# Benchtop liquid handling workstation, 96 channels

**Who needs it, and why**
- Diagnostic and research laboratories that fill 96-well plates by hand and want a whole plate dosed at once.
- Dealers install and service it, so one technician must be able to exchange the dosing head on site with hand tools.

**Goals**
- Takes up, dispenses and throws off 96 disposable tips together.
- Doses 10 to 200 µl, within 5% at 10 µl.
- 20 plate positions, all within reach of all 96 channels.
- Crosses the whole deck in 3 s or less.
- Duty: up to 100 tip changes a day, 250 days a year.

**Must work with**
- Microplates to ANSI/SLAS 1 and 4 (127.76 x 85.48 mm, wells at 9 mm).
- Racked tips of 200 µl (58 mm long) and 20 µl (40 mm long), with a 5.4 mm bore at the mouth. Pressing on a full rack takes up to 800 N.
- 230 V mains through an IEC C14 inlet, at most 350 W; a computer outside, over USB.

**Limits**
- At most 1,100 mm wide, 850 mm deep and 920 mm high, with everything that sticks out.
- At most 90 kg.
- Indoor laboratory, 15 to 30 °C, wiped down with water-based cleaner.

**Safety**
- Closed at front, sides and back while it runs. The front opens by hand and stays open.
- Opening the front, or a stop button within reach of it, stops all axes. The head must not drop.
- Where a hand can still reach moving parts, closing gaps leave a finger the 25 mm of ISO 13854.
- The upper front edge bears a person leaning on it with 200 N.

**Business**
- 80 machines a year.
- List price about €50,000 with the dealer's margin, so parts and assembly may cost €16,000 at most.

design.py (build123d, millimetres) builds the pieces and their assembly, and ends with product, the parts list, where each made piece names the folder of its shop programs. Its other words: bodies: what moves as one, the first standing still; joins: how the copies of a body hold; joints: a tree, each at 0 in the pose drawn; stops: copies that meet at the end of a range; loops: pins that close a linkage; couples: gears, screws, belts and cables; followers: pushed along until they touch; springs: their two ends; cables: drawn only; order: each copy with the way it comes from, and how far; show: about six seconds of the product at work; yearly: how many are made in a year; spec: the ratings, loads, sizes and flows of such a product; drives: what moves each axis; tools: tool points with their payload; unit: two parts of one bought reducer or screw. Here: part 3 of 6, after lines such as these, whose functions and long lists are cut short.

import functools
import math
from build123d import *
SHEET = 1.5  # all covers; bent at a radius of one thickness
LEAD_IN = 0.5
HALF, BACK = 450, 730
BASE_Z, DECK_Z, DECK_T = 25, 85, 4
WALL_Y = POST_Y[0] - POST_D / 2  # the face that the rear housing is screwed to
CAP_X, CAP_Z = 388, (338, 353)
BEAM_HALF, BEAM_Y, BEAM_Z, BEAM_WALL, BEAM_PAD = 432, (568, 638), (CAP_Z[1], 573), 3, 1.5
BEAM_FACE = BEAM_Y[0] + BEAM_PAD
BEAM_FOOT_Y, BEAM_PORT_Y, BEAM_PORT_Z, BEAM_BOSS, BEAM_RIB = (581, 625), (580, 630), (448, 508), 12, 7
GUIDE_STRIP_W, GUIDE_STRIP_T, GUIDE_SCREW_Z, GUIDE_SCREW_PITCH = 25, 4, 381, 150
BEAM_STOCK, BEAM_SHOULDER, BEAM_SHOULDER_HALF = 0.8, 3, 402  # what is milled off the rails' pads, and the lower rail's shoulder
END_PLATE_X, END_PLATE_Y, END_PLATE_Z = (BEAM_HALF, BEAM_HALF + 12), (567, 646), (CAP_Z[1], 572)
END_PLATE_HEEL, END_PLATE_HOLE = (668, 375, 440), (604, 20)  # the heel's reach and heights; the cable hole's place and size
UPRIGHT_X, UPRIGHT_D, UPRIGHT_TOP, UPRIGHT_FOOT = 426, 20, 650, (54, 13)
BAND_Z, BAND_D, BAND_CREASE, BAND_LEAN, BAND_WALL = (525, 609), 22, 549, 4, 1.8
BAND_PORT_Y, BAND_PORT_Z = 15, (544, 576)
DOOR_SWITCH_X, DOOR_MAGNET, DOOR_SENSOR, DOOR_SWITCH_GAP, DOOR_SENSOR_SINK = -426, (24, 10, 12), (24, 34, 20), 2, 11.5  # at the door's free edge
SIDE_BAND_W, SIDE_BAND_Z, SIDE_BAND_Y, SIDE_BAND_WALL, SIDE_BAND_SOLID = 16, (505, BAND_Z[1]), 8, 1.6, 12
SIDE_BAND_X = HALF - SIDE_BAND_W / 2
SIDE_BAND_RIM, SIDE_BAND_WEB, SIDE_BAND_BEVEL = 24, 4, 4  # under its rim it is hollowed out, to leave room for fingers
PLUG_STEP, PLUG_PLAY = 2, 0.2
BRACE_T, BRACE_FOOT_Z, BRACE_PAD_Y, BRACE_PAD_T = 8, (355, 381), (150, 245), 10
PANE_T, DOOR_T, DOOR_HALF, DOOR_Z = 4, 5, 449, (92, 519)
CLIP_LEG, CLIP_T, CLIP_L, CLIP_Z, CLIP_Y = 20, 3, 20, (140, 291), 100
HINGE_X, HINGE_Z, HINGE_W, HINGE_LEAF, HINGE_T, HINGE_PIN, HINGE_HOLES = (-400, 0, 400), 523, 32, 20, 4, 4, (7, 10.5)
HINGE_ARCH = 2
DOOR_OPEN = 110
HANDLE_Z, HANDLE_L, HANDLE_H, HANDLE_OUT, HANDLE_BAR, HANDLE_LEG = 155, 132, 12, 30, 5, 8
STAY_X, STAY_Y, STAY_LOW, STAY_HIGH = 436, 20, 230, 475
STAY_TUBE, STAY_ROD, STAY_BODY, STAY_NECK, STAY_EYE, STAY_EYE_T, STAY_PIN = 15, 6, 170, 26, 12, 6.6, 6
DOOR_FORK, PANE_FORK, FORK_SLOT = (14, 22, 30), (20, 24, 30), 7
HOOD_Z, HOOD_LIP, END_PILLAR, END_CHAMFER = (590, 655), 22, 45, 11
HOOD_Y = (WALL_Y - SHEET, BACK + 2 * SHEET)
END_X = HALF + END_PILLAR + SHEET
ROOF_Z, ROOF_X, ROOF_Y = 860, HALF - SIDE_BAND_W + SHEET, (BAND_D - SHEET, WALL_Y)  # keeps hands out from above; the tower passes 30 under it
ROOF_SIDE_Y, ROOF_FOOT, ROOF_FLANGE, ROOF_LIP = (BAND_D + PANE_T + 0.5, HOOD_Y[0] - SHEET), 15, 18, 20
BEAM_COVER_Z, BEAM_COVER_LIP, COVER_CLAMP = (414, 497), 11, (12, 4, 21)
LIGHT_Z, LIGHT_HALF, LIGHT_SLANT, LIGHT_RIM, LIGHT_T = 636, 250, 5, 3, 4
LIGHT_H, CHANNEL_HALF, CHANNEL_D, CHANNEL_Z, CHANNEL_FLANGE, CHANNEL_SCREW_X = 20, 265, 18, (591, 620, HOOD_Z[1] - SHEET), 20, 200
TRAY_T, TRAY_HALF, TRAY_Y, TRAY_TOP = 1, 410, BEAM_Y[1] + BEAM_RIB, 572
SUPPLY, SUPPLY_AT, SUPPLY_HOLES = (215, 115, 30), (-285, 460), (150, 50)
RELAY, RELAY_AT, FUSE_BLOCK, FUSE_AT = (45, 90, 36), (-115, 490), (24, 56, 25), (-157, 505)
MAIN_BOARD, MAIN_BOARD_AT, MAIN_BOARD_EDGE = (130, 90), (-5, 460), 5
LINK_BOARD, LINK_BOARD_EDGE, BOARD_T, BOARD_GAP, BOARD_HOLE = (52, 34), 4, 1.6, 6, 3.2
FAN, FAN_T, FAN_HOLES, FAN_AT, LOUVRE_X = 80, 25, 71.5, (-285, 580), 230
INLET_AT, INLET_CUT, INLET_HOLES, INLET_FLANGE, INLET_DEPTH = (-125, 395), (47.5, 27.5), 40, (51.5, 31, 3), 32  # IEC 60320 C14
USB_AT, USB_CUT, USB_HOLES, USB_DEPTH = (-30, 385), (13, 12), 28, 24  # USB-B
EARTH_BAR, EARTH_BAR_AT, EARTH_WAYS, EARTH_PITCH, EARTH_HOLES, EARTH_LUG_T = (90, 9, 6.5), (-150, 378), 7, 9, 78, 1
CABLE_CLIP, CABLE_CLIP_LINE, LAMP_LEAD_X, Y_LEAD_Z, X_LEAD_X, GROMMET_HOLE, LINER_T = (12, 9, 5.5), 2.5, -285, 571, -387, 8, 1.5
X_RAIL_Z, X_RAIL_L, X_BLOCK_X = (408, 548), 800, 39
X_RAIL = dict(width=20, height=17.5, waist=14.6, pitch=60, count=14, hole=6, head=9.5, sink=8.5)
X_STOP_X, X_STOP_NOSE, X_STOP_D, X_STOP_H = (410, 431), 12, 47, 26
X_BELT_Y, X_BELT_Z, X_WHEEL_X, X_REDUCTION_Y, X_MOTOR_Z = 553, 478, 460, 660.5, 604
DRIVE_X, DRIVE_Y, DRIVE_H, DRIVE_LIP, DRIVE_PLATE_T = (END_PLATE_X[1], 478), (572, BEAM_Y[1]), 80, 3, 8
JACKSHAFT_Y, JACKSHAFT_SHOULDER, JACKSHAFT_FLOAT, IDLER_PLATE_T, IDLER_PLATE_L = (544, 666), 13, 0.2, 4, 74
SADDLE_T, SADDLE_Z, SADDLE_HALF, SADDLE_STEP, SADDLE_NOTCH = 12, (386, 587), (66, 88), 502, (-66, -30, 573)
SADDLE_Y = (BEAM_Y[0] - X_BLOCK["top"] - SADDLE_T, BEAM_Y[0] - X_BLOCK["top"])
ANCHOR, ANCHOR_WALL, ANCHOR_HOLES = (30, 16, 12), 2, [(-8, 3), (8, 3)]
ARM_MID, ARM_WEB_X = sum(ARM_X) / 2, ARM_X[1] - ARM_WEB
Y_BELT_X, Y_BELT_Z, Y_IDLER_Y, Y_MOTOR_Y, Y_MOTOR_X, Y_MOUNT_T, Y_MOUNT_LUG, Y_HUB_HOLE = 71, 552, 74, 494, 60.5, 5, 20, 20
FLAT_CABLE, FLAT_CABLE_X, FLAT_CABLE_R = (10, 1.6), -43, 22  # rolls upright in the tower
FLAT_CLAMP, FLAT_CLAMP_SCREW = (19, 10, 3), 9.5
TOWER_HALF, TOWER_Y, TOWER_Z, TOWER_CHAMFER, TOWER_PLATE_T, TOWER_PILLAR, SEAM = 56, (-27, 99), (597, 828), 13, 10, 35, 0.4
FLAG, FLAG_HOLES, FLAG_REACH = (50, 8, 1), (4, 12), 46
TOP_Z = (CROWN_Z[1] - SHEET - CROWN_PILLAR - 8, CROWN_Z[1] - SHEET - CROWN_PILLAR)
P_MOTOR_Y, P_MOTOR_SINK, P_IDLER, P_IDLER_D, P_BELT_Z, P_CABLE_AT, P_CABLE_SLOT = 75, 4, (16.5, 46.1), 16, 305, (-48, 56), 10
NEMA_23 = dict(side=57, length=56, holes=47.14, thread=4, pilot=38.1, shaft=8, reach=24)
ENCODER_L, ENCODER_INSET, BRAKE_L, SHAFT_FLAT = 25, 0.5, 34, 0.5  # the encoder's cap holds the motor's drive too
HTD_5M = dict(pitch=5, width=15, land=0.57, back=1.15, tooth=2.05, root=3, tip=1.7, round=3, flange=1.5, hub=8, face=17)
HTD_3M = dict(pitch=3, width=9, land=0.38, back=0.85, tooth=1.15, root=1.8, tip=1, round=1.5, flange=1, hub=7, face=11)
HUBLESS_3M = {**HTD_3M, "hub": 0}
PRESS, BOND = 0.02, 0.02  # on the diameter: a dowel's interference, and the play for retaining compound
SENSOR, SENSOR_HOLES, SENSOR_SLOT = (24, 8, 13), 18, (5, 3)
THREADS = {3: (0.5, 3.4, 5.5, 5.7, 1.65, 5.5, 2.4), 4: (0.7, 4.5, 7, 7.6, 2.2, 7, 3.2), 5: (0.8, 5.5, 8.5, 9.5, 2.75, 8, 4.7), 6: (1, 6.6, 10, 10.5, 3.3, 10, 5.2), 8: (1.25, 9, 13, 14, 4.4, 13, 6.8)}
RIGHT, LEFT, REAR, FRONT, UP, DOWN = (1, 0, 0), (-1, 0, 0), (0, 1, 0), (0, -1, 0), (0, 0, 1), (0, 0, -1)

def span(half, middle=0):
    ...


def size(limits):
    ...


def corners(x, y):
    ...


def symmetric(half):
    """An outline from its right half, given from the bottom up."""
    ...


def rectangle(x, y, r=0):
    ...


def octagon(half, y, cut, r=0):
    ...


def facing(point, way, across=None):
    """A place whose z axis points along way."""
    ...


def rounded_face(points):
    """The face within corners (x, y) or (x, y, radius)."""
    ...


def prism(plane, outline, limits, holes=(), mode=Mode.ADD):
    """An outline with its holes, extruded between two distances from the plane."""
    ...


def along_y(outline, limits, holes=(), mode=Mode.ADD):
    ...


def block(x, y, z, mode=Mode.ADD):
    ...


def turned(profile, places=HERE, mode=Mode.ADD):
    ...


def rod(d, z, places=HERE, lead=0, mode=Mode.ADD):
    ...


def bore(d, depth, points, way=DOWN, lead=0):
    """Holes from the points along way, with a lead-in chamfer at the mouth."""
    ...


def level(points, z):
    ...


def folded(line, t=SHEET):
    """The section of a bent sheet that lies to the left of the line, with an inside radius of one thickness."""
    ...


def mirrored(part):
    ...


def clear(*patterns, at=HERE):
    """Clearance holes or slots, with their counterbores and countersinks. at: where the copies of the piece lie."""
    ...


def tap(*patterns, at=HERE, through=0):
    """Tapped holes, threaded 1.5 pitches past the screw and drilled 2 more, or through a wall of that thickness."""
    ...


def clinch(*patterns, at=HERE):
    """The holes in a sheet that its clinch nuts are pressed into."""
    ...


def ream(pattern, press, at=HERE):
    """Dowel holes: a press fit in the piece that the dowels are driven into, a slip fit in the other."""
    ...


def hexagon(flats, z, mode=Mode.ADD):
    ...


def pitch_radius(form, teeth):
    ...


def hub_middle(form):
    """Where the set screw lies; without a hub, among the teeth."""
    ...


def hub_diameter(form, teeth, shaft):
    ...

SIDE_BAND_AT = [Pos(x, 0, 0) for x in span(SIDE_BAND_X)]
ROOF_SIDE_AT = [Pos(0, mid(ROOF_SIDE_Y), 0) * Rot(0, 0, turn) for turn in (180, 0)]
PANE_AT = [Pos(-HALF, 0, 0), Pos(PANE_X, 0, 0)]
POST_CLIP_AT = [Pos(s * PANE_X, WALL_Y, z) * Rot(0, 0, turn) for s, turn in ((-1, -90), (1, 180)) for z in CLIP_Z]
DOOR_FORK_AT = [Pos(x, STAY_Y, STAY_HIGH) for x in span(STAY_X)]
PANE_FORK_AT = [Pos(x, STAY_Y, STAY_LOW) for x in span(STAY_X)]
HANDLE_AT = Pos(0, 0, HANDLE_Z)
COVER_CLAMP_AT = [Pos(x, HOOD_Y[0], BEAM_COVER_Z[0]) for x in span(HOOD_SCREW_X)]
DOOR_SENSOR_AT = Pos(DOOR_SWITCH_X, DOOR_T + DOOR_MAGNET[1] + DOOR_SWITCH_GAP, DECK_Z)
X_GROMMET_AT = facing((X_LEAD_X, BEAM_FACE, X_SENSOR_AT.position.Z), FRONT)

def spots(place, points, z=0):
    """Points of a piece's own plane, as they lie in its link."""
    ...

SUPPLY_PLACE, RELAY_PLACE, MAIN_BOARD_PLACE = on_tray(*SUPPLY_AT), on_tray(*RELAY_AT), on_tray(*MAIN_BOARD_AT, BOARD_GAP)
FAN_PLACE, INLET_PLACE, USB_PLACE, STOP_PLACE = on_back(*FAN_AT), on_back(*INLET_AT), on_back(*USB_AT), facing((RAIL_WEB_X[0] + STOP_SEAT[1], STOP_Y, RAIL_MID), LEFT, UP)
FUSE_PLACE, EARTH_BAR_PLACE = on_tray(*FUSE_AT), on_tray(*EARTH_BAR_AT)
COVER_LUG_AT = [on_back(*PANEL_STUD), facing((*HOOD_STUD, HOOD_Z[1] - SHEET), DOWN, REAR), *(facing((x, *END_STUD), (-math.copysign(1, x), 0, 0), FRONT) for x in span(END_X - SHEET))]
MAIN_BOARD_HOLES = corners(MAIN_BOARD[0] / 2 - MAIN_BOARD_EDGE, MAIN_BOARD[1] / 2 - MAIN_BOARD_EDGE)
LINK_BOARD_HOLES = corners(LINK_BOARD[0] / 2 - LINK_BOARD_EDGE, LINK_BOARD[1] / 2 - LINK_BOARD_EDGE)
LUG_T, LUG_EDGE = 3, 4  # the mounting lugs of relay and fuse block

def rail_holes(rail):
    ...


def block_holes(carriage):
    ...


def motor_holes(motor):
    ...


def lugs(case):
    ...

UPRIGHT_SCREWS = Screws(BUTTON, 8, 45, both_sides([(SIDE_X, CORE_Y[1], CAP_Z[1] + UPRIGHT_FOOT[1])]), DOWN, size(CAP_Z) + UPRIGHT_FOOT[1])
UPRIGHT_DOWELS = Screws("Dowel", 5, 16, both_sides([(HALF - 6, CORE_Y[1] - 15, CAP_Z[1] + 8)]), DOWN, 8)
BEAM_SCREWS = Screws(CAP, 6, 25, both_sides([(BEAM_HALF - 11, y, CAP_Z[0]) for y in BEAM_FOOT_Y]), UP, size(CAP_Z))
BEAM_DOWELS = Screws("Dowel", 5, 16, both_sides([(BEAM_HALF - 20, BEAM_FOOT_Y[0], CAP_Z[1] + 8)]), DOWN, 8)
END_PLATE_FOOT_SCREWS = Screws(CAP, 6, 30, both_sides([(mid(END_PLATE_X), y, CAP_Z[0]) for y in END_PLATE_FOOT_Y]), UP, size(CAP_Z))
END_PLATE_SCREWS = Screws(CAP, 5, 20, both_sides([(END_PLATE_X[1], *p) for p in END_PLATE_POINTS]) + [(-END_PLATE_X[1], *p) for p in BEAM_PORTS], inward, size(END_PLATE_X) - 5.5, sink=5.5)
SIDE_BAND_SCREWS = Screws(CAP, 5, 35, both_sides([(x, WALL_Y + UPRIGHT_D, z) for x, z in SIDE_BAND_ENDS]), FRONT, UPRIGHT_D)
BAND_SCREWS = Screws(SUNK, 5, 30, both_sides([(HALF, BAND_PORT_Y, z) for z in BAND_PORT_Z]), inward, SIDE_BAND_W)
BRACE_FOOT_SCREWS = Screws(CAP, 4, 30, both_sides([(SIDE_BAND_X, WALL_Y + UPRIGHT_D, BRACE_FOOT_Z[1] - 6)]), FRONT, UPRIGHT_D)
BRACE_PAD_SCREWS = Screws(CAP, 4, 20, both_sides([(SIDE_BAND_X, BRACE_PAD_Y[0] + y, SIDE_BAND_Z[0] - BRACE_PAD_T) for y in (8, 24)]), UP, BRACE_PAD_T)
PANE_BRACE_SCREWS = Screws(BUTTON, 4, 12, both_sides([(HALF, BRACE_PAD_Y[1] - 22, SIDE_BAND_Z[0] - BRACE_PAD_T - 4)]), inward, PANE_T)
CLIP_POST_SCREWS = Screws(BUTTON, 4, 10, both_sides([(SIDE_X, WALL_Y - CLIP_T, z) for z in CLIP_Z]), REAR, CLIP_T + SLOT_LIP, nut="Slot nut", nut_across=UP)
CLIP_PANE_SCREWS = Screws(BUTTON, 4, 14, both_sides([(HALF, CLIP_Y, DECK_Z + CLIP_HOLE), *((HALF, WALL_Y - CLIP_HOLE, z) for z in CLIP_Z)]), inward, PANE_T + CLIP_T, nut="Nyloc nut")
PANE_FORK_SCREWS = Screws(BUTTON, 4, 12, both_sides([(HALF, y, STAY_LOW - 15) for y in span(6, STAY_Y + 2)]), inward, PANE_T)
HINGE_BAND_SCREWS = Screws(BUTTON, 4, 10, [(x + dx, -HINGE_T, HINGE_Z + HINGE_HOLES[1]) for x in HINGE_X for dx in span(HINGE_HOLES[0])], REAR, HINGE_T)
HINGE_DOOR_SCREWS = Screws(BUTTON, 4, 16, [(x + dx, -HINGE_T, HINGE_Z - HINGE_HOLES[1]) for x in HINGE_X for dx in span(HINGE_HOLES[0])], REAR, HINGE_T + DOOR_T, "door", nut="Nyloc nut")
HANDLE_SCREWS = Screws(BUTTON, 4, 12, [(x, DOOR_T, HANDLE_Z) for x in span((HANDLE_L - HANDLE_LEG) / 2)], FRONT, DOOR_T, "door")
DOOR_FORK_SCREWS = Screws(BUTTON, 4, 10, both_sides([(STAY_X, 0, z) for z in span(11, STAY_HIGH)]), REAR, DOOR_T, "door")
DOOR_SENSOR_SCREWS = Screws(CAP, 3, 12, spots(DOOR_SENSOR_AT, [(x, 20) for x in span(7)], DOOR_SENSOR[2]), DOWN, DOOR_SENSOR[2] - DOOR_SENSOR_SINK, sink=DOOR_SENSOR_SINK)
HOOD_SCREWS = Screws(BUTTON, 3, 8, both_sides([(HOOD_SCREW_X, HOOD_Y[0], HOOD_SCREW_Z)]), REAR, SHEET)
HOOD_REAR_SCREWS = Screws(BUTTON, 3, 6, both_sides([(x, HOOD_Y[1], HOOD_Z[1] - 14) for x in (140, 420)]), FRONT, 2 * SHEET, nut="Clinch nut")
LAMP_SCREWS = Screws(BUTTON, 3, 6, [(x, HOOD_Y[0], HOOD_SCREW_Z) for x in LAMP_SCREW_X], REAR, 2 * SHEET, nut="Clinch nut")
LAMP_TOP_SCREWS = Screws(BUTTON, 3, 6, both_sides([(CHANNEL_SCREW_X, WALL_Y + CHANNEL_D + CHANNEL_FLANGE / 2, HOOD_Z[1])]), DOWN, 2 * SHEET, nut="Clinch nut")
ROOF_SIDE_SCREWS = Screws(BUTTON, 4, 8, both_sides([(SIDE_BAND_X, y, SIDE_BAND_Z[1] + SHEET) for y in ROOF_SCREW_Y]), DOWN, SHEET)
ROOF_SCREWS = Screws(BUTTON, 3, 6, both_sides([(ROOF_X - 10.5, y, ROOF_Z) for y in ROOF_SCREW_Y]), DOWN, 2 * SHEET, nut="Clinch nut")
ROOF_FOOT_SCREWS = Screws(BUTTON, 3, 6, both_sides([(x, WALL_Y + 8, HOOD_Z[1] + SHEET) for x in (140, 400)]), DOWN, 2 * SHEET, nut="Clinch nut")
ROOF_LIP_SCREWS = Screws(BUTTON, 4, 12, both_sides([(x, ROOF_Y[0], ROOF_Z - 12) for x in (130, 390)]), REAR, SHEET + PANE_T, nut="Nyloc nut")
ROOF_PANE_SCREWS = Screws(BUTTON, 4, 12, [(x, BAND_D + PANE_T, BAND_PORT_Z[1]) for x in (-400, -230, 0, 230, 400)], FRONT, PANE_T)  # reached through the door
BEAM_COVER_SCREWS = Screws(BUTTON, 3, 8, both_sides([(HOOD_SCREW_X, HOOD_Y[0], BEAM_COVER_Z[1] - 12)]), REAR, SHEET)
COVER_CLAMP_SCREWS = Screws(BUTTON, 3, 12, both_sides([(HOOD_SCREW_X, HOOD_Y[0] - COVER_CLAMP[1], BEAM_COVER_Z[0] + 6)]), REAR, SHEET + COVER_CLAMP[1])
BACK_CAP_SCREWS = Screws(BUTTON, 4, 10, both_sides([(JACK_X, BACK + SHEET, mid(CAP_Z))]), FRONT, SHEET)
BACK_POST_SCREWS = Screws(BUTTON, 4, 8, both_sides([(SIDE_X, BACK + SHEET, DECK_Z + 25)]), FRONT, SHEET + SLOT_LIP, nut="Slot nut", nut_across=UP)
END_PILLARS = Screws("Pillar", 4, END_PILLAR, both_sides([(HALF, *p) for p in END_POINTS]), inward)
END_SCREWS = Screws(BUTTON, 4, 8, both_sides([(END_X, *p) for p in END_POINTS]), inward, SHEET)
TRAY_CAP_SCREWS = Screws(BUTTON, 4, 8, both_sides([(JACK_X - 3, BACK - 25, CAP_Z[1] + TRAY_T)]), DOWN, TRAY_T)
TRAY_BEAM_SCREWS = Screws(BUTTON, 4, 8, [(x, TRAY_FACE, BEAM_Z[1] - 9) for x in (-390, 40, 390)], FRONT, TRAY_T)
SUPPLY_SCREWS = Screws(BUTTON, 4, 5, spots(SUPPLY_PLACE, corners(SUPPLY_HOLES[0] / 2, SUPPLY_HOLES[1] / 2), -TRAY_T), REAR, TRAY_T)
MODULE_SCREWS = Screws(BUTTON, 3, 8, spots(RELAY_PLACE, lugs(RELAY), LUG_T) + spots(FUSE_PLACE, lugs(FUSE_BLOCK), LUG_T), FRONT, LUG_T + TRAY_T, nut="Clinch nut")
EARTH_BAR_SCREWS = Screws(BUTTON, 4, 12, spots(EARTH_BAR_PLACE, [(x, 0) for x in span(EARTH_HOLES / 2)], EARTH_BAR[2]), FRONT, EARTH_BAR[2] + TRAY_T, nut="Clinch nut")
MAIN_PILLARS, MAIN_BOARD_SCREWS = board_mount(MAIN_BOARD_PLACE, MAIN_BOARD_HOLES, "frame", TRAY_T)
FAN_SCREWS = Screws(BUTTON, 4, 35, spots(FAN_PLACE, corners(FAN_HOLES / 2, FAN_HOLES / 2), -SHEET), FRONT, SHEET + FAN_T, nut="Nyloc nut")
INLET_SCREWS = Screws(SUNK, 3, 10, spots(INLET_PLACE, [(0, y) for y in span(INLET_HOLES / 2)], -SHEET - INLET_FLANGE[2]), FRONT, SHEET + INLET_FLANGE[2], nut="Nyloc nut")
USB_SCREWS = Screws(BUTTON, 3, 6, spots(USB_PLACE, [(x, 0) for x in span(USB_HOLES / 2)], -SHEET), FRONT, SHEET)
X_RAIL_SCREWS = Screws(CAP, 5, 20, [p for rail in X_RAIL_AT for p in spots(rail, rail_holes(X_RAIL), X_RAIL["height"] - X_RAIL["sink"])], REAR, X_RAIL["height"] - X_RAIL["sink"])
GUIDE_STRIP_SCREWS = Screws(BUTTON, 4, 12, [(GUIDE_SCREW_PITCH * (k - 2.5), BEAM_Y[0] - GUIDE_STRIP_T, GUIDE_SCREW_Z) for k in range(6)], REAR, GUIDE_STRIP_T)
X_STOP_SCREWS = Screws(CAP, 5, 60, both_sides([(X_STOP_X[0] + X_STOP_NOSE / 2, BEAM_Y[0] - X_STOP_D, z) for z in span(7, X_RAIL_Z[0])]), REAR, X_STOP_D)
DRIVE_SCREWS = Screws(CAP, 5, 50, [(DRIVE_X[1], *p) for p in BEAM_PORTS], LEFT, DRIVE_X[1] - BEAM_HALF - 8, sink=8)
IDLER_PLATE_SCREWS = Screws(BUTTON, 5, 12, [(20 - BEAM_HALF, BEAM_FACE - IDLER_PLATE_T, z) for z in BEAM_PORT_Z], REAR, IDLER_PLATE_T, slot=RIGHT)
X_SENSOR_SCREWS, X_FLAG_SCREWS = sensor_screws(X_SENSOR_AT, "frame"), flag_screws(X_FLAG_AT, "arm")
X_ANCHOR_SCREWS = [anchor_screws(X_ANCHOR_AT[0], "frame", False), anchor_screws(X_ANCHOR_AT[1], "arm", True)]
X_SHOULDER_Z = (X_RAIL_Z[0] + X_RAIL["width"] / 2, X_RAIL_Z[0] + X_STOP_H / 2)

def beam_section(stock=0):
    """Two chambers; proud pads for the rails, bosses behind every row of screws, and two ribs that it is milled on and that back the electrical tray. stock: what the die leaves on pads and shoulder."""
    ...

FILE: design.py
def make_beam():
    """Both pads and the lower rail's shoulder are milled in one set-up."""
    outline, chambers = beam_section()
    with BuildPart() as beam:
        prism(Plane.YZ, outline, span(BEAM_HALF), chambers)
        for x in ((-BEAM_HALF, -BEAM_SHOULDER_HALF), (BEAM_SHOULDER_HALF, BEAM_HALF)):  # room for the X stops
            block(x, (BEAM_Y[0] - BEAM_SHOULDER, BEAM_Y[0]), X_SHOULDER_Z, Mode.SUBTRACT)
        ream(BEAM_DOWELS, False)
        tap(X_RAIL_SCREWS, X_STOP_SCREWS, through=11)
        tap(GUIDE_STRIP_SCREWS, through=8)
        tap(BEAM_SCREWS, through=BEAM_BOSS)
        tap(X_SENSOR_SCREWS, X_ANCHOR_SCREWS[0], through=BEAM_WALL)
        tap(TRAY_BEAM_SCREWS, through=BEAM_RIB + BEAM_WALL)
        tap(END_PLATE_SCREWS, DRIVE_SCREWS, IDLER_PLATE_SCREWS)
        rod(GROMMET_HOLE, (-BEAM_WALL, 0), [X_GROMMET_AT], mode=Mode.SUBTRACT)  # the home sensor's lead goes in here
    return beam.part


def end_plate(x):
    """Keeps the beam's section square, and takes the moment of pressing on tips down to the post cap: in its front screws and on its heel."""
    (front, rear), (low, high), (heel, ankle, knee) = END_PLATE_Y, END_PLATE_Z, END_PLATE_HEEL
    prism(Plane.YZ, [(front, low), (heel, low), (heel, ankle, 3), (rear, knee, 20), (rear, high, 2), (front, high, 2)], x)
    bore(END_PLATE_HOLE[1], size(x), [(x[0], END_PLATE_HOLE[0], X_BELT_Z)], RIGHT)
    clear(END_PLATE_SCREWS, DRIVE_SCREWS)
    tap(END_PLATE_FOOT_SCREWS)


def make_right_end_plate():
    with BuildPart() as plate:
        end_plate(END_PLATE_X)
    return plate.part


def make_left_end_plate():
    x = (-END_PLATE_X[1], -END_PLATE_X[0])
    with BuildPart() as plate:
        end_plate(x)
        prism(Plane.YZ, rectangle((WALL_Y, BEAM_FACE + 0.5), span(DRIVE_H / 2 + 6, X_BELT_Z), 6), x, mode=Mode.SUBTRACT)  # room for the idler plate
    return plate.part


def make_guide_strip():
    """Backs the lower X rail, once that is pushed up against the milled shoulder of the beam."""
    top = X_RAIL_Z[0] - X_RAIL["width"] / 2
    with BuildPart() as strip:
        block(span(X_STOP_X[0] - 1), (BEAM_Y[0] - GUIDE_STRIP_T, BEAM_Y[0]), (top - GUIDE_STRIP_W, top))
        clear(GUIDE_STRIP_SCREWS)
    return strip.part


def make_right_upright():
    back, toe, low = WALL_Y + UPRIGHT_D, WALL_Y + UPRIGHT_FOOT[0], CAP_Z[1]
    with BuildPart() as upright:
        prism(Plane.YZ, [(WALL_Y, low), (toe, low), (toe, low + UPRIGHT_FOOT[1], 2), (back, low + UPRIGHT_FOOT[1], 3.5), (back, UPRIGHT_TOP, 2), (WALL_Y, UPRIGHT_TOP, 2)], (UPRIGHT_X, HALF))
        clear(UPRIGHT_SCREWS, SIDE_BAND_SCREWS, BRACE_FOOT_SCREWS)
        ream(UPRIGHT_DOWELS, False)
        tap(HOOD_SCREWS, BEAM_COVER_SCREWS, COVER_CLAMP_SCREWS, END_PILLARS)
    return upright.part


def make_left_upright():
    return mirrored(make_right_upright())


def side_band_section(side):
    """The right (1) or left (-1) band: flat outside, with a hollow rim above and a bar for the brace below."""
    (low, high), out, bevel = SIDE_BAND_Z, SIDE_BAND_W / 2, SIDE_BAND_BEVEL
    web, bar, sill, rim = out - SIDE_BAND_WEB, out - SIDE_BAND_SOLID, low + SIDE_BAND_SOLID, high - SIDE_BAND_RIM
    outline = [(bar, low, 0.5), (out, low, 0.5), (out, high, 0.5), (-out, high, 0.5), (-out, rim, 2), (web, rim), (web, sill), (bar + bevel, sill), (bar, sill - bevel)]
    room = rectangle((SIDE_BAND_WALL - out, web), (rim + SIDE_BAND_WALL, high - SIDE_BAND_SOLID), 1)
    return [(side * p[0], *p[1:]) for p in outline], [[(side * p[0], *p[1:]) for p in room]]


def side_band(side):
    outline, rooms = side_band_section(side)
    place = [SIDE_BAND_AT[side > 0]]
    with BuildPart() as band:
        along_y(outline, (SIDE_BAND_Y, WALL_Y), rooms)
        clear(BAND_SCREWS, at=place)
        tap(SIDE_BAND_SCREWS, ROOF_SIDE_SCREWS, at=place)
        tap(BRACE_PAD_SCREWS, at=place, through=SIDE_BAND_SOLID)
    return band.part


def make_side_band():
    return side_band(1)


def make_left_side_band():
    return side_band(-1)


def band_section():
    (low, high), wall, back = BAND_Z, BAND_WALL, BAND_D - BAND_WALL
    outline = [(0, low, 0.5), (BAND_D, low, 0.5), (BAND_D, high, 0.5), (BAND_LEAN, high, 0.5), (0, BAND_CREASE)]
    ports = [p for z in BAND_PORT_Z for p in ((back, z - 4.5), (BAND_PORT_Y - 4.5, z - 4.5, 2), (BAND_PORT_Y - 4.5, z + 4.5, 2), (back, z + 4.5))]
    pad = HINGE_Z + HINGE_HOLES[1] + 4
    return outline, [[(7, low + wall), (back, low + wall), *ports, (back, high - wall), (BAND_LEAN + wall, high - wall), (wall, BAND_CREASE), (wall, pad), (7, pad, 1)]]


def make_front_band():
    outline, rooms = band_section()
    with BuildPart() as band:
        prism(Plane.YZ, outline, span(HALF - SIDE_BAND_W), rooms)
        tap(BAND_SCREWS, ROOF_PANE_SCREWS)
        tap(HINGE_BAND_SCREWS, through=7)
    return band.part


def make_corner_plug():
    """Closes the right side band and carries on the front band's face; the corner screws pass through its tongue, which fills the room between the two."""
    step = SIDE_BAND_Y - PLUG_STEP
    with BuildPart() as plug:
        prism(Plane.YZ, [(step, SIDE_BAND_Z[0]), (SIDE_BAND_Y, SIDE_BAND_Z[0]), (SIDE_BAND_Y, BAND_Z[1]), (BAND_LEAN, BAND_Z[1]), (0, BAND_CREASE), (0, BAND_Z[0]), (step, BAND_Z[0], 2.5)], span(SIDE_BAND_W / 2))
        prism(Plane.YZ, rectangle((step, BAND_D), (BAND_Z[0], BAND_Z[1] - SIDE_BAND_RIM - PLUG_PLAY)), (-SIDE_BAND_W / 2, SIDE_BAND_W / 2 - SIDE_BAND_WEB))
        clear(BAND_SCREWS, at=SIDE_BAND_AT[1:])
    return plug.part


def make_left_corner_plug():
    return mirrored(make_corner_plug())


def make_brace():
    top, under = SIDE_BAND_Z[0], SIDE_BAND_Z[0] - BRACE_PAD_T
    with BuildPart() as brace:
        prism(Plane.YZ, [(BRACE_PAD_Y[0], top), (BRACE_PAD_Y[0], under, 2), (BRACE_PAD_Y[0] + 45, under, 10), (WALL_Y, BRACE_FOOT_Z[0]), (WALL_Y, BRACE_FOOT_Z[1] + 2), (BRACE_PAD_Y[1] - 9, top)], span(BRACE_T / 2))
        clear(BRACE_PAD_SCREWS, at=SIDE_BAND_AT)
        tap(BRACE_FOOT_SCREWS, at=SIDE_BAND_AT)
        tap(PANE_BRACE_SCREWS, at=SIDE_BAND_AT[1:], through=BRACE_T)
    return brace.part


def make_side_pane():
    notch = HOOD_Y[0] - 0.5
    with BuildPart() as pane:
        prism(Plane.YZ, rectangle((DOOR_T, notch), (DECK_Z, SIDE_BAND_Z[0]), 2), (0, PANE_T))
        clear(CLIP_PANE_SCREWS, PANE_BRACE_SCREWS, PANE_FORK_SCREWS, at=PANE_AT)
    return pane.part


def make_pane_clip():
    with BuildPart() as clip:
        prism(Plane.XY, [(0, 0), (CLIP_LEG, 0), (CLIP_LEG, CLIP_T), (CLIP_T, CLIP_T), (CLIP_T, CLIP_LEG), (0, CLIP_LEG)], span(CLIP_L / 2))
        clear(CLIP_POST_SCREWS, CLIP_PANE_SCREWS, at=POST_CLIP_AT[:1])
    return clip.part


# ---------------------------------------------------------------- door


def make_door():
    with BuildPart() as door:
        along_y(rectangle(span(DOOR_HALF), DOOR_Z, 3), (0, DOOR_T))
        clear(HINGE_DOOR_SCREWS, HANDLE_SCREWS, DOOR_FORK_SCREWS)
    return door.part


def hinge_leaf(way, knuckles, others):
    """A leaf that points up (1) or down (-1) from the pin, with its own knuckles and room for the other leaf's."""
    pin = [facing((0, 0, 0), RIGHT)]
    shoulder = way * (HINGE_LEAF - HINGE_ARCH)
    along_y([(-HINGE_W / 2, 0), (HINGE_W / 2, 0), (HINGE_W / 2, shoulder, 2), (0, way * (HINGE_LEAF + 1), 60), (-HINGE_W / 2, shoulder, 2)], (0, HINGE_T))
    for x in others:
        rod(2 * HINGE_T + 0.4, (x[0] - 0.2, x[1] + 0.2), pin, mode=Mode.SUBTRACT)
    for x in knuckles:
        rod(2 * HINGE_T, x, pin)
    bore(THREADS[4][1], HINGE_T, [(x, 0, way * HINGE_HOLES[1]) for x in span(HINGE_HOLES[0])], REAR)


HINGE_MIDDLE, HINGE_ENDS = [span(HINGE_W / 4 - 0.2)], [(-HINGE_W / 2, -HINGE_W / 4), (HINGE_W / 4, HINGE_W / 2)]


def make_hinge_fixed_leaf():
    with BuildPart() as leaf:
        hinge_leaf(1, HINGE_MIDDLE, HINGE_ENDS)
        rod(HINGE_PIN, span(HINGE_W / 2), [facing((0, 0, 0), RIGHT)])
    return leaf.part


def make_hinge_door_leaf():
    with BuildPart() as leaf:
        hinge_leaf(-1, HINGE_ENDS, HINGE_MIDDLE)
        bore(HINGE_PIN + 0.1, HINGE_W, [(-HINGE_W / 2, 0, 0)], RIGHT)
    return leaf.part


def make_handle():
    inner = HANDLE_L / 2 - HANDLE_LEG
    with BuildPart() as handle:
        prism(Plane.XY, symmetric([(HANDLE_L / 2, -HANDLE_OUT, 14), (HANDLE_L / 2, 0), (inner, 0), (inner, HANDLE_BAR - HANDLE_OUT, 8)]), span(HANDLE_H / 2))
        tap(HANDLE_SCREWS, at=[HANDLE_AT], through=9)
    return handle.part


def pin_seat(width):
    bore(STAY_PIN - PRESS, width, [(-width / 2, 0, 0)], RIGHT, 0.3)


def make_door_fork():
    wide, deep, high = DOOR_FORK
    face = DOOR_T - STAY_Y
    with BuildPart() as fork:
        prism(Plane.YZ, rectangle((face, face + deep), span(high / 2), 2), span(wide / 2))
        block(span(FORK_SLOT / 2), (-STAY_EYE / 2 - 1.5, deep), span(high), Mode.SUBTRACT)
        pin_seat(wide)
        tap(DOOR_FORK_SCREWS, at=DOOR_FORK_AT, through=deep / 2)
    return fork.part


def make_pane_fork():
    wide, deep, high = PANE_FORK
    with BuildPart() as fork:
        prism(Plane.YZ, rectangle(span(deep / 2, 2), (8 - high, 8), 2), span(wide / 2))
        block(span(FORK_SLOT / 2), span(deep), (-STAY_EYE / 2 - 2, high), Mode.SUBTRACT)
        pin_seat(wide)
        tap(PANE_FORK_SCREWS, at=PANE_FORK_AT[1:], through=wide)
    return fork.part


def stay_length(angle):
    """Between the pins of a gas spring, with the door open by an angle."""
    y, z, a = STAY_Y + HINGE_T, STAY_HIGH - HINGE_Z, math.radians(angle)
    return math.hypot(y * math.cos(a) + z * math.sin(a) - y, z * math.cos(a) - y * math.sin(a) + HINGE_Z - STAY_LOW)


STAY_OUT = stay_length(DOOR_OPEN) - stay_length(0)
STAY_IN = math.floor(min(map(stay_length, range(DOOR_OPEN))) - stay_length(0))  # the springs pass dead centre, and then hold the door shut
STAY_GUIDE = STAY_NECK + STAY_BODY - 15  # where the piston ends its stroke


def stay_eye(way):
    rod(STAY_EYE, span(STAY_EYE_T / 2), [facing((0, 0, 0), RIGHT)])
    rod(STAY_ROD, sorted((0, way * STAY_NECK)))
    bore(STAY_PIN + 0.1, STAY_EYE, [(-STAY_EYE / 2, 0, 0)], RIGHT)


def make_stay_tube():
    top = STAY_NECK + STAY_BODY
    with BuildPart() as tube:
        turned([(0, STAY_NECK), (STAY_TUBE / 2, STAY_NECK, 2), (STAY_TUBE / 2, top, 1.5), (STAY_ROD / 2 + 0.05, top), (STAY_ROD / 2 + 0.05, STAY_GUIDE), (STAY_TUBE / 2 - 1, STAY_GUIDE), (STAY_TUBE / 2 - 1, STAY_NECK + 5), (0, STAY_NECK + 5)])
        stay_eye(1)
    return tube.part


def make_stay_rod():
    piston = STAY_GUIDE - STAY_OUT - stay_length(0)
    with BuildPart() as stem:
        rod(STAY_ROD, (piston, -STAY_EYE / 2))
        rod(STAY_TUBE - 2.1, (piston - 6, piston))
        stay_eye(-1)
    return stem.part


def make_door_sensor():
    with BuildPart() as sensor:
        prism(Plane.XY, rectangle(span(DOOR_SENSOR[0] / 2), (0, DOOR_SENSOR[1]), 2), (0, DOOR_SENSOR[2]))
        clear(DOOR_SENSOR_SCREWS, at=[DOOR_SENSOR_AT])
    return sensor.part


def make_door_magnet():
    with BuildPart() as magnet:
        along_y(rectangle(span(DOOR_MAGNET[0] / 2), (0, DOOR_MAGNET[2]), 2), (0, DOOR_MAGNET[1]))
    return magnet.part


# ---------------------------------------------------------------- rear housing


def stud_hole(lug):
    """The hole in a cover that its flush earth stud is pressed into."""
    rod(4, (-SHEET, 0), [lug], mode=Mode.SUBTRACT)


def light_outline(more):
    return symmetric([(LIGHT_HALF - LIGHT_SLANT + more, LIGHT_Z - LIGHT_H / 2 - more, 1), (LIGHT_HALF + more, LIGHT_Z + LIGHT_H / 2 + more, 1)])


def make_hood():
    with BuildPart() as hood:
        prism(Plane.YZ, folded([(HOOD_Y[1], HOOD_Z[1] - HOOD_LIP), (HOOD_Y[1], HOOD_Z[1]), (HOOD_Y[0], HOOD_Z[1]), (HOOD_Y[0], HOOD_Z[0])]), span(HALF))
        for x in span(SIDE_BAND_X):
            block(span(SIDE_BAND_W / 2 + 0.5, x), span(SHEET, WALL_Y), (HOOD_Z[0], BAND_Z[1] + 0.5), Mode.SUBTRACT)
        along_y(light_outline(0.2), span(SHEET, WALL_Y), mode=Mode.SUBTRACT)
        clear(HOOD_SCREWS, HOOD_REAR_SCREWS, LAMP_SCREWS, LAMP_TOP_SCREWS)
        stud_hole(COVER_LUG_AT[1])
        clinch(ROOF_FOOT_SCREWS)
    return hood.part


def make_roof():
    """Roof and rear wall in one, with a foot on the hood and a lip before the front pane."""
    (front, rear), low = ROOF_Y, HOOD_Z[1] + SHEET
    with BuildPart() as roof:
        prism(Plane.YZ, folded([(rear + ROOF_FOOT, low), (rear, low), (rear, ROOF_Z), (front, ROOF_Z), (front, ROOF_Z - ROOF_LIP)]), span(ROOF_X))
        clear(ROOF_SCREWS, ROOF_FOOT_SCREWS, ROOF_LIP_SCREWS)
    return roof.part


def make_roof_side():
    low, top = SIDE_BAND_Z[1] + SHEET, ROOF_Z - SHEET
    with BuildPart() as side:
        along_y(folded([(HALF - 1, low), (ROOF_X, low), (ROOF_X, top), (ROOF_X - ROOF_FLANGE, top)]), span(size(ROOF_SIDE_Y) / 2))
        clear(ROOF_SIDE_SCREWS, at=ROOF_SIDE_AT[1:])
        clinch(ROOF_SCREWS, at=ROOF_SIDE_AT[1:])
    return side.part


def make_roof_pane():  # smoked like the door; the light bar is seen through it from the front
    with BuildPart() as pane:
        along_y(rectangle(span(ROOF_X - SHEET - 0.5), (BAND_PORT_Z[1] - 8, ROOF_Z - 5), 3), (BAND_D, BAND_D + PANE_T))
        clear(ROOF_LIP_SCREWS, ROOF_PANE_SCREWS)
    return pane.part


def make_diffuser():
    with BuildPart() as diffuser:
        along_y(light_outline(0), (HOOD_Y[0], WALL_Y))
        along_y(light_outline(LIGHT_RIM), (WALL_Y, HOOD_Y[0] + LIGHT_T))
    return diffuser.part


def make_light_channel():
    low, floor, top = CHANNEL_Z
    with BuildPart() as channel:
        prism(Plane.YZ, folded([(WALL_Y + CHANNEL_D + CHANNEL_FLANGE, top), (WALL_Y + CHANNEL_D - SHEET, top), (WALL_Y + CHANNEL_D - SHEET, floor), (WALL_Y, floor), (WALL_Y, low)]), span(CHANNEL_HALF))
        clinch(LAMP_SCREWS, LAMP_TOP_SCREWS)
    return channel.part


def make_led_strip():
    with BuildPart() as strip:
        block(span(LIGHT_HALF), (-0.5, 0), span(5))
        with Locations(*[(x, -1.2, 0) for x in range(10 - LIGHT_HALF, LIGHT_HALF, 20)]):
            Box(5, 1.4, 5)
    return strip.part


def make_beam_cover():
    (low, high), face = BEAM_COVER_Z, HOOD_Y[0]
    with BuildPart() as cover:
        prism(Plane.YZ, folded([(face + BEAM_COVER_LIP, high), (face, high), (face, low)]), span(UPRIGHT_X - 2))
        along_y(rectangle(span(SIDE_BAND_X), (low, high - 2 * SHEET - 3), 1), (face, WALL_Y))
        clear(BEAM_COVER_SCREWS, COVER_CLAMP_SCREWS)
    return cover.part


def make_cover_clamp():
    wide, thick, high = COVER_CLAMP
    with BuildPart() as clamp:
        along_y(rectangle(span(wide / 2), span(high / 2), 1), (-thick, 0))
        clear(COVER_CLAMP_SCREWS, at=COVER_CLAMP_AT)
    return clamp.part


def make_back_panel():
    with BuildPart() as panel:
        with BuildSketch(Plane.XZ.offset(-BACK - SHEET)):
            add(rounded_face(rectangle(span(HALF), (BASE_Z, HOOD_Z[1] - 3 * SHEET), 2)))
            with Locations(FAN_AT):
                for k in range(-4, 5):
                    with Locations((0, 8 * k)):
                        SlotOverall(2 * round(math.sqrt((FAN / 2 - 2) ** 2 - (8 * k) ** 2)), 5, mode=Mode.SUBTRACT)
            with Locations((LOUVRE_X, FAN_AT[1])), GridLocations(70, 10, 4, 6):
                SlotOverall(60, 5, mode=Mode.SUBTRACT)
            for at, cut in ((INLET_AT, INLET_CUT), (USB_AT, USB_CUT)):
                with Locations(at):
                    RectangleRounded(*cut, 1, mode=Mode.SUBTRACT)
        extrude(amount=SHEET)
        clear(BACK_CAP_SCREWS, BACK_POST_SCREWS, FAN_SCREWS, USB_SCREWS)
        bore(THREADS[3][1], SHEET, spots(INLET_PLACE, [(0, y) for y in span(INLET_HOLES / 2)]), REAR)
        stud_hole(COVER_LUG_AT[0])
        clinch(HOOD_REAR_SCREWS)
    return panel.part


def make_right_end_cover():
    (front, rear), top, cut, seam = HOOD_Y, HOOD_Z[1], END_CHAMFER, HALF + 1
    flap = (front + cut + 2 * SHEET, rear - cut - 2 * SHEET)
    with BuildPart() as cover:
        prism(Plane.XY, folded([(seam, front), (END_X - cut, front), (END_X, front + cut), (END_X, rear - cut), (END_X - cut, rear), (seam, rear)]), (BASE_Z, top))
        block(span(SHEET, END_X), (flap[0] - SHEET, flap[1] + SHEET), (top - 3 * SHEET, top), Mode.SUBTRACT)  # bend reliefs
        along_y(folded([(END_X, top - 4 * SHEET), (END_X, top), (seam, top)]), flap)
        gap = SHEET + SEAM
        prism(Plane.XY, [(seam, front + gap), (END_X - cut - 1, front + gap), (END_X - 5, front + gap + cut - 4), (END_X - 5, rear - gap - cut + 4), (END_X - cut - 1, rear - gap), (seam, rear - gap)], (top - SHEET, top))
        clear(END_SCREWS)
        stud_hole(COVER_LUG_AT[3])
    return cover.part


def make_left_end_cover():
    return mirrored(make_right_end_cover())


def make_tray():
    with BuildPart() as tray:
        prism(Plane.YZ, folded([(TRAY_Y, TRAY_TOP), (TRAY_Y, CAP_Z[1]), (BACK - 1, CAP_Z[1])], TRAY_T), span(TRAY_HALF))
        clear(TRAY_CAP_SCREWS, TRAY_BEAM_SCREWS, SUPPLY_SCREWS)
        clinch(MODULE_SCREWS, EARTH_BAR_SCREWS, MAIN_PILLARS)
    return tray.part


# ---------------------------------------------------------------- electrics


def make_power_supply():
    long, wide, high = SUPPLY
    with BuildPart() as supply:
        block(span(long / 2), span(wide / 2), (0, high))
        block((-long / 2, 16 - long / 2), span(wide / 2 - 1.5), (high / 2, high), Mode.SUBTRACT)  # the row of terminals lies in this step
        with Locations((30, 0, high)), GridLocations(8, 1, 12, 1):
            Box(4, wide / 2, 2, mode=Mode.SUBTRACT)
        tap(SUPPLY_SCREWS, at=[SUPPLY_PLACE], through=5)
    return supply.part


def lugged_case(case):
    """A module with a mounting lug at each end and a row of terminals along one side."""
    wide, long, high = case
    with BuildPart() as module:
        block(span(wide / 2), span(long / 2), (0, LUG_T))
        block(span(wide / 2), span(long / 2 - 2 * LUG_EDGE - 1), (0, high))
        block((wide / 2 - 12, wide / 2), span(long / 2 - 15), (high - 10, high), Mode.SUBTRACT)
        bore(THREADS[3][1], LUG_T, level(lugs(case), LUG_T))
    return module.part


def make_safety_relay():
    return lugged_case(RELAY)


def make_fuse_block():
    return lugged_case(FUSE_BLOCK)


EARTH_WAY_X = [EARTH_PITCH * (k - (EARTH_WAYS - 1) / 2) for k in range(EARTH_WAYS)]


def make_earth_bar():
    long, wide, high = EARTH_BAR
    with BuildPart() as bar:
        block(span(long / 2), span(wide / 2), (0, high))
        bore(3.2, wide, [(x, -wide / 2, high / 2) for x in EARTH_WAY_X], REAR)
        rod(5.5, (high, high + 3), [Pos(x, 0, 0) for x in EARTH_WAY_X])  # its clamping screws
        clear(EARTH_BAR_SCREWS, at=[EARTH_BAR_PLACE])
    return bar.part


def bare_board(sizes, holes):
    with BuildPart() as board:
        prism(Plane.XY, rectangle(span(sizes[0] / 2), span(sizes[1] / 2)), (0, BOARD_T))
        bore(BOARD_HOLE, BOARD_T, level(holes, BOARD_T))
    return board.part


def make_controller_board():
    return bare_board(MAIN_BOARD, MAIN_BOARD_HOLES)


def make_junction_board():
    return bare_board(LINK_BOARD, LINK_BOARD_HOLES)


def make_fan():
    with BuildPart() as fan:
        prism(Plane.XY, rectangle(span(FAN / 2), span(FAN / 2), 4), (0, FAN_T))
        bore(FAN - 4, FAN_T, [(0, 0, FAN_T)])
        rod(FAN * 0.4, (0, FAN_T - 2))
        with PolarLocations(FAN / 4, 4, 45):
            Box(FAN / 2, 3, 2, align=(Align.CENTER, Align.CENTER, Align.MIN))
        with Locations((0, 0, FAN_T / 2)), PolarLocations(FAN / 3.2, 7):
            Box(FAN / 3.8, 16, 1, rotation=(40, 0, 0))
        bore(THREADS[4][1], FAN_T, level(corners(FAN_HOLES / 2, FAN_HOLES / 2), FAN_T))
    return fan.part


def socket_body(cut, depth):
    """What passes through a cut-out of the back panel, with room for the laser's scatter."""
    prism(Plane.XY, rectangle(span(cut[0] / 2 - 0.25), span(cut[1] / 2 - 0.25), 1), (-SHEET, depth))


def make_mains_inlet():
    long, wide, thick = INLET_FLANGE
    face = -SHEET - thick
    with BuildPart() as inlet:
        prism(Plane.XY, rectangle(span(long / 2), span(wide / 2), 2), (face, -SHEET))
        prism(Plane.XY, rectangle(span(5), span(INLET_HOLES / 2 + 5), 5), (face, -SHEET))
        socket_body(INLET_CUT, INLET_DEPTH)
        block((-21.7, -5.3), span(12.2), (face, 14), Mode.SUBTRACT)
        block((8, 20), span(9), (face - 3, face))  # the rocker
        clear(INLET_SCREWS, at=[INLET_PLACE])
    return inlet.part


def make_usb_socket():
    with BuildPart() as socket:
        prism(Plane.XY, rectangle(span(USB_HOLES / 2 + 5), span(USB_CUT[1] / 2 + 2), 3), (0, 6))
        socket_body(USB_CUT, USB_DEPTH)
        block(span(4.3), span(3.9), (-SHEET, USB_DEPTH / 2), Mode.SUBTRACT)
        tap(USB_SCREWS, at=[USB_PLACE], through=6)
    return socket.part


# The emergency stop button, from its maker's sheet
ESTOP_D = 22  # threaded body in the hole
ESTOP_COLLAR = 29.5  # collar diameter
ESTOP_COLLAR_H = 11  # collar height
ESTOP_HEAD = 40  # mushroom head diameter
ESTOP_HEAD_H = 19  # head height
ESTOP_RISE = 39  # head's top above the panel, without a key
ESTOP_TRAVEL = 5  # travel to the latch
ESTOP_KEY_D = 0  # lock barrel in the head, 0 for twist release
ESTOP_PANEL = 2  # panel thickness that it is drawn for
ESTOP_MAX_PANEL = 5  # thickest panel
ESTOP_NUT = 29  # fixing ring diameter
ESTOP_NUT_H = 6  # fixing ring height
ESTOP_DEEP = 47  # depth behind the panel's front, without solder tabs
ESTOP_BLOCK_W = 10  # width of one contact block
ESTOP_BLOCK_L = 38  # length of the contact blocks
ESTOP_BLOCKS = 2  # contact blocks side by side
ESTOP_SCREW = 5.5  # head of a terminal screw, turned from behind (0: solder tabs)
ESTOP_TERM_W = 0  # solder tab's width (0: screw terminals)
ESTOP_TERM_T = 0  # solder tab's thickness

ESTOP_TERM_L = 0  # solder tab's length


def make_estop_body():
    with BuildPart() as body:
        Cylinder(ESTOP_COLLAR / 2, ESTOP_COLLAR_H, align=(Align.CENTER, Align.CENTER, Align.MIN))
        fillet(body.edges().group_by(Axis.Z)[-1], 1.2)
        Cylinder(ESTOP_D / 2, ESTOP_MAX_PANEL + ESTOP_NUT_H + 2, rotation=(180, 0, 0), align=(Align.CENTER, Align.CENTER, Align.MIN))
        with Locations((0, 0, ESTOP_COLLAR_H)):
            Cylinder(0.41 * ESTOP_D + 0.15, 2 * ESTOP_TRAVEL + 2, mode=Mode.SUBTRACT)  # the head's stem slides here
    return body.part


def make_estop_head():
    with BuildPart() as head:
        with Locations((0, 0, ESTOP_RISE - ESTOP_HEAD_H / 2)):
            Cylinder(ESTOP_HEAD / 2, ESTOP_HEAD_H)
        fillet(head.edges().group_by(Axis.Z)[-1], 0.5 * ESTOP_HEAD_H)
        fillet(head.edges().group_by(Axis.Z)[0], 1.5)
        with Locations((0, 0, ESTOP_COLLAR_H - 0.8)):
            Cylinder(0.41 * ESTOP_D, ESTOP_RISE - ESTOP_COLLAR_H - 2, align=(Align.CENTER, Align.CENTER, Align.MIN))
        if ESTOP_KEY_D:
            with Locations((0, 0, ESTOP_RISE - 1)):
                Cylinder(ESTOP_KEY_D / 2, 5, align=(Align.CENTER, Align.CENTER, Align.MIN))
            with Locations((0, 0, ESTOP_RISE + 4)):
                Box(2, 0.55 * ESTOP_KEY_D, 6, mode=Mode.SUBTRACT)  # keyway
        else:
            with BuildSketch(Plane.XY.offset(ESTOP_RISE)):  # arrows that show the way to turn
                for a in (0, 120, 240):
                    SlotArc(CenterArc((0, 0), 0.19 * ESTOP_HEAD, a, 60), 0.035 * ESTOP_HEAD)
                    with Locations(Location((0.19 * ESTOP_HEAD * math.cos(math.radians(a)), 0.19 * ESTOP_HEAD * math.sin(math.radians(a)), 0), (0, 0, a + 30))):
                        RegularPolygon(0.07 * ESTOP_HEAD, 3)
            extrude(amount=-0.7, mode=Mode.SUBTRACT)
    return head.part


def make_estop_nut():
    with BuildPart() as nut:
        with Locations((0, 0, -ESTOP_PANEL - ESTOP_NUT_H / 2)):
            Cylinder(ESTOP_NUT / 2, ESTOP_NUT_H)
            with PolarLocations(ESTOP_NUT / 2, 12):
                Cylinder(0.05 * ESTOP_NUT, ESTOP_NUT_H, mode=Mode.SUBTRACT)
            Cylinder(ESTOP_D / 2, ESTOP_NUT_H, mode=Mode.SUBTRACT)
    return nut.part


def make_estop_contacts():
    top = -ESTOP_MAX_PANEL - ESTOP_NUT_H - 2
    with BuildPart() as contacts:
        with Locations((0, 0, top - 3)):
            Box(ESTOP_COLLAR, ESTOP_COLLAR, 6)  # coupling on the body's end
        fillet(contacts.edges().filter_by(Axis.Z), 2)
        with Locations((0, 0, (top - 6 - ESTOP_DEEP) / 2)):
            with GridLocations(ESTOP_BLOCK_W, 0, ESTOP_BLOCKS, 1):
                Box(ESTOP_BLOCK_W - 0.3, ESTOP_BLOCK_L, ESTOP_DEEP + top - 6)
        if ESTOP_SCREW:
            with GridLocations(ESTOP_BLOCK_W, ESTOP_BLOCK_L, ESTOP_BLOCKS, 2):
                with Locations((0, 0, 8 - ESTOP_DEEP)):
                    Box(4.5, 12, 4.5, mode=Mode.SUBTRACT)  # the wire goes in at the block's end
            with GridLocations(ESTOP_BLOCK_W, ESTOP_BLOCK_L - 10, ESTOP_BLOCKS, 2):
                with Locations((0, 0, -ESTOP_DEEP)):
                    Cylinder(ESTOP_SCREW / 2 + 0.5, 6, mode=Mode.SUBTRACT)
                with Locations((0, 0, 2.2 - ESTOP_DEEP)):
                    Cylinder(ESTOP_SCREW / 2, 2.4)  # terminal screw, sunk
                with Locations((0, 0, 1 - ESTOP_DEEP)):
                    Box(ESTOP_SCREW, 1, 1.6, mode=Mode.SUBTRACT)
        else:
            with Locations((0, 0, -ESTOP_DEEP - ESTOP_TERM_L / 2)):
                with GridLocations(ESTOP_BLOCK_W, ESTOP_BLOCK_L - 1.6 * ESTOP_TERM_W, ESTOP_BLOCKS, 2):
                    Box(ESTOP_TERM_W, ESTOP_TERM_T, ESTOP_TERM_L)
    return contacts.part


def make_earth_lug():
    with BuildPart() as lug:
        prism(Plane.XY, rectangle(span(4), (-4, 17), 3.5), (0, EARTH_LUG_T))
        bore(4.3, EARTH_LUG_T, [(0, 0, EARTH_LUG_T)])
    return lug.part


def make_cable_clip():
    long, wide, high = CABLE_CLIP
    with BuildPart() as clip:
        block(span(long / 2), span(wide / 2), (0, 1))
        block(span(long / 4), span(wide / 2 - 1.5), (0, high))
        block(span(long), (-1.6, wide), (1, high - 1.2), Mode.SUBTRACT)
    return clip.part


def make_notch_grommet():
    (left, right, floor), top, t = SADDLE_NOTCH, SADDLE_Z[1] - 2, LINER_T
    with BuildPart() as liner:
        along_y([(left, top), (left, floor, 5), (right, floor, 5), (right, top), (right - t, top), (right - t, floor + t, 5 - t), (left + t, floor + t, 5 - t), (left + t, top)], SADDLE_Y)
    return liner.part


def make_home_sensor():
    long, wide, high = SENSOR
    with BuildPart() as sensor:
        block(span(long / 2), span(wide / 2), (0, SENSOR_SLOT[1]))
        block(span(SENSOR_SLOT[0] / 2 + 3.4), span(wide / 2), (0, high))
        block(span(SENSOR_SLOT[0] / 2), span(wide), (SENSOR_SLOT[1], high), Mode.SUBTRACT)
        bore(THREADS[3][1], high, [(x, 0, high) for x in span(SENSOR_HOLES / 2)])
    return sensor.part


def make_home_flag():
    with BuildPart() as flag:
        prism(Plane.XY, rectangle((0, FLAG[0]), span(FLAG[1] / 2), 1), (0, FLAG[2]))
        bore(THREADS[3][1], FLAG[2], [(x, 0, FLAG[2]) for x in FLAG_HOLES])
    return flag.part


def make_chain_anchor():
    long, wide, high = ANCHOR
    with BuildPart() as anchor:
        block(span(long / 2), span(wide / 2), (0, high))
        block(span(long), span(wide / 2 - 1.5), (ANCHOR_WALL, high), Mode.SUBTRACT)
        bore(THREADS[3][1], ANCHOR_WALL, level(ANCHOR_HOLES, ANCHOR_WALL))
    return anchor.part


def make_flat_cable_clamp():
    long, wide, high = FLAT_CLAMP
    heel = -FLAT_CABLE[0] / 2 - 1
    with BuildPart() as clamp:
        block((heel, heel + long), span(wide / 2), (0, high))
        block(span(FLAT_CABLE[0] / 2), span(wide), (0, FLAT_CABLE[1] - 0.2), Mode.SUBTRACT)
        bore(THREADS[3][1], high, [(FLAT_CLAMP_SCREW, 0, high)])
    return clamp.part


# ---------------------------------------------------------------- bought drive parts


def rail_outline(rail, play):
    w, n, h = rail["width"] / 2 + play, rail["waist"] / 2 + play, rail["height"]
    return symmetric([(w, -play), (w, h * 0.45), (n, h * 0.58), (n, h * 0.68), (w, h * 0.8), (w, h * 0.95 + play), (w - h * 0.05, h + play)])


def make_rail(rail, length):
    with BuildPart() as bar:
        prism(Plane.YZ, rail_outline(rail, 0), span(length / 2))
        with Locations(*level(rail_holes(rail), rail["height"])):
            CounterBoreHole(rail["hole"] / 2, rail["head"] / 2, rail["sink"])
    return bar.part


def make_rail_block(rail, carriage):
    with BuildPart() as slider:
        block(span(carriage["steel"] / 2), span(carriage["width"] / 2), (carriage["gap"], carriage["top"]))
        block(span(carriage["length"] / 2), span(carriage["width"] / 2 - 0.5), (carriage["gap"], carriage["top"] - 1))  # end caps and wipers
        prism(Plane.YZ, rail_outline(rail, 0.05), span(carriage["length"]), mode=Mode.SUBTRACT)
        bore(carriage["thread"], carriage["deep"], level(block_holes(carriage), carriage["top"]))
    return slider.part


def motor_body(motor, z, inset=0):
    prism(Plane.XY, octagon(motor["side"] / 2 - inset, span(motor["side"] / 2 - inset), motor["side"] / (14 - 8 * bool(inset))), z)


def make_motor(motor):
    """The case of a stepper with its stator; the flange lies on z = 0 and the leads leave along +x."""
    with BuildPart() as case:
        motor_body(motor, (-9, 0))
        motor_body(motor, (9 - motor["length"], -9), 0.3)
        motor_body(motor, (-motor["length"], 9 - motor["length"]))
        rod(motor["pilot"], (0, 1.6))
        rod(motor["side"] / 2 + 0.4, (9.8 - motor["length"], -9.8), mode=Mode.SUBTRACT)
        rod(motor["shaft"] + 0.1, (-motor["length"], 2), mode=Mode.SUBTRACT)
        bore(motor["thread"], 1.75 * motor["thread"], level(motor_holes(motor), 0))
    return case.part


def shaft_flat(d, z):
    block((d / 2 - SHAFT_FLAT, d), span(d), z, Mode.SUBTRACT)


def make_rotor(motor):
    with BuildPart() as rotor:
        rod(motor["shaft"], (0.5 - motor["length"], motor["reach"]), lead=0.4)
        rod(motor["side"] / 2, (10 - motor["length"], -10))
        shaft_flat(motor["shaft"], (4, motor["reach"]))
    return rotor.part


def make_encoder(motor):
    with BuildPart() as encoder:
        motor_body(motor, (-ENCODER_L, 0), ENCODER_INSET)
    return encoder.part


def make_brake():
    with BuildPart() as brake:
        motor_body(NEMA_23, (-6, 0))
        rod(NEMA_23["side"] - 1, (-BRAKE_L, -6), lead=LEAD_IN)
    return brake.part


def toothed_wheel(form, teeth):
    """Teeth and flanges, about the belt's middle plane."""
    r, half = pitch_radius(form, teeth) - form["land"], form["face"] / 2
    with BuildSketch(Plane.XY.offset(-half)) as section:
        Circle(r)
        with PolarLocations(r, teeth):
            Polygon(*[(x, s * y) for s in (1, -1) for x, y in ((0.3, form["root"] / 2 + 0.1), (-form["tooth"] - 0.15, form["tip"] / 2))[::s]], align=None, mode=Mode.SUBTRACT)
    extrude(section.sketch, amount=2 * half, dir=UP)
    for z in ((half, half + form["flange"]), (-half - form["flange"], -half)):
        rod(round(2 * r + 4.6), z)


def make_pulley(form, teeth, shaft):
    hub, end = hub_diameter(form, teeth, shaft), -wheel_half(form) - form["hub"]
    with BuildPart() as pulley:
        toothed_wheel(form, teeth)
        if form["hub"]:
            rod(hub, (end, end + form["hub"]))
        bore(shaft, -2 * end, [(0, 0, end)], UP, 0.3)
        bore(4 if shaft >= 10 else 3, hub, [(0, 0, hub_middle(form))], RIGHT)
    return pulley.part


def pulley_entry(form, name, teeth, shaft):
    d, z = 4 if shaft >= 10 else 3, hub_middle(form)
    return {"bought": f"toothed pulley {name}-{teeth}, for a {form['width']} mm belt, bore {shaft}, {'hub' if form['hub'] else 'no hub,'} with one set screw", "material": "aluminium 6061", "finish": "aluminium",
            "threads": [{"male": False, "d": d, "pitch": THREADS[d][0], "from": [shaft / 2, 0, z], "to": [hub_diameter(form, teeth, shaft) / 2, 0, z]}]}


def wheel_half(form):
    return form["face"] / 2 + form["flange"]


def make_idler(form, stud):
    with BuildPart() as wheel:
        if form is HUBLESS_3M:
            rod(P_IDLER_D, span(wheel_half(form)))
        else:
            toothed_wheel(form, 20)
        rod(stud + 0.1, span(form["face"]), mode=Mode.SUBTRACT)
        bore(stud + 3.4, 2, [(0, 0, wheel_half(form))])
    return wheel.part


def make_idler_stud(form, stud, seat, length):
    """The fixed axle of an idler: its collar bears at seat below the belt's middle, and its thread is length long."""
    half = wheel_half(form)
    with BuildPart() as axle:
        rod(stud, (-seat - length, half))
        rod(stud + 3, (half - 1.9, half))
        rod(stud + 4, (-seat, -half - 0.1))
        hexagon(stud / 2, (half - 2, half), Mode.SUBTRACT)
    return axle.part


X_IDLER = (HTD_5M, 8, BEAM_FACE - IDLER_PLATE_T - X_BELT_Y, 14)
Y_IDLER = (HTD_3M, 5, ARM_WEB_X - Y_BELT_X, 12)
P_IDLER_STUD = (HUBLESS_3M, 4, P_BELT_Z - TOP_Z[1], 6)
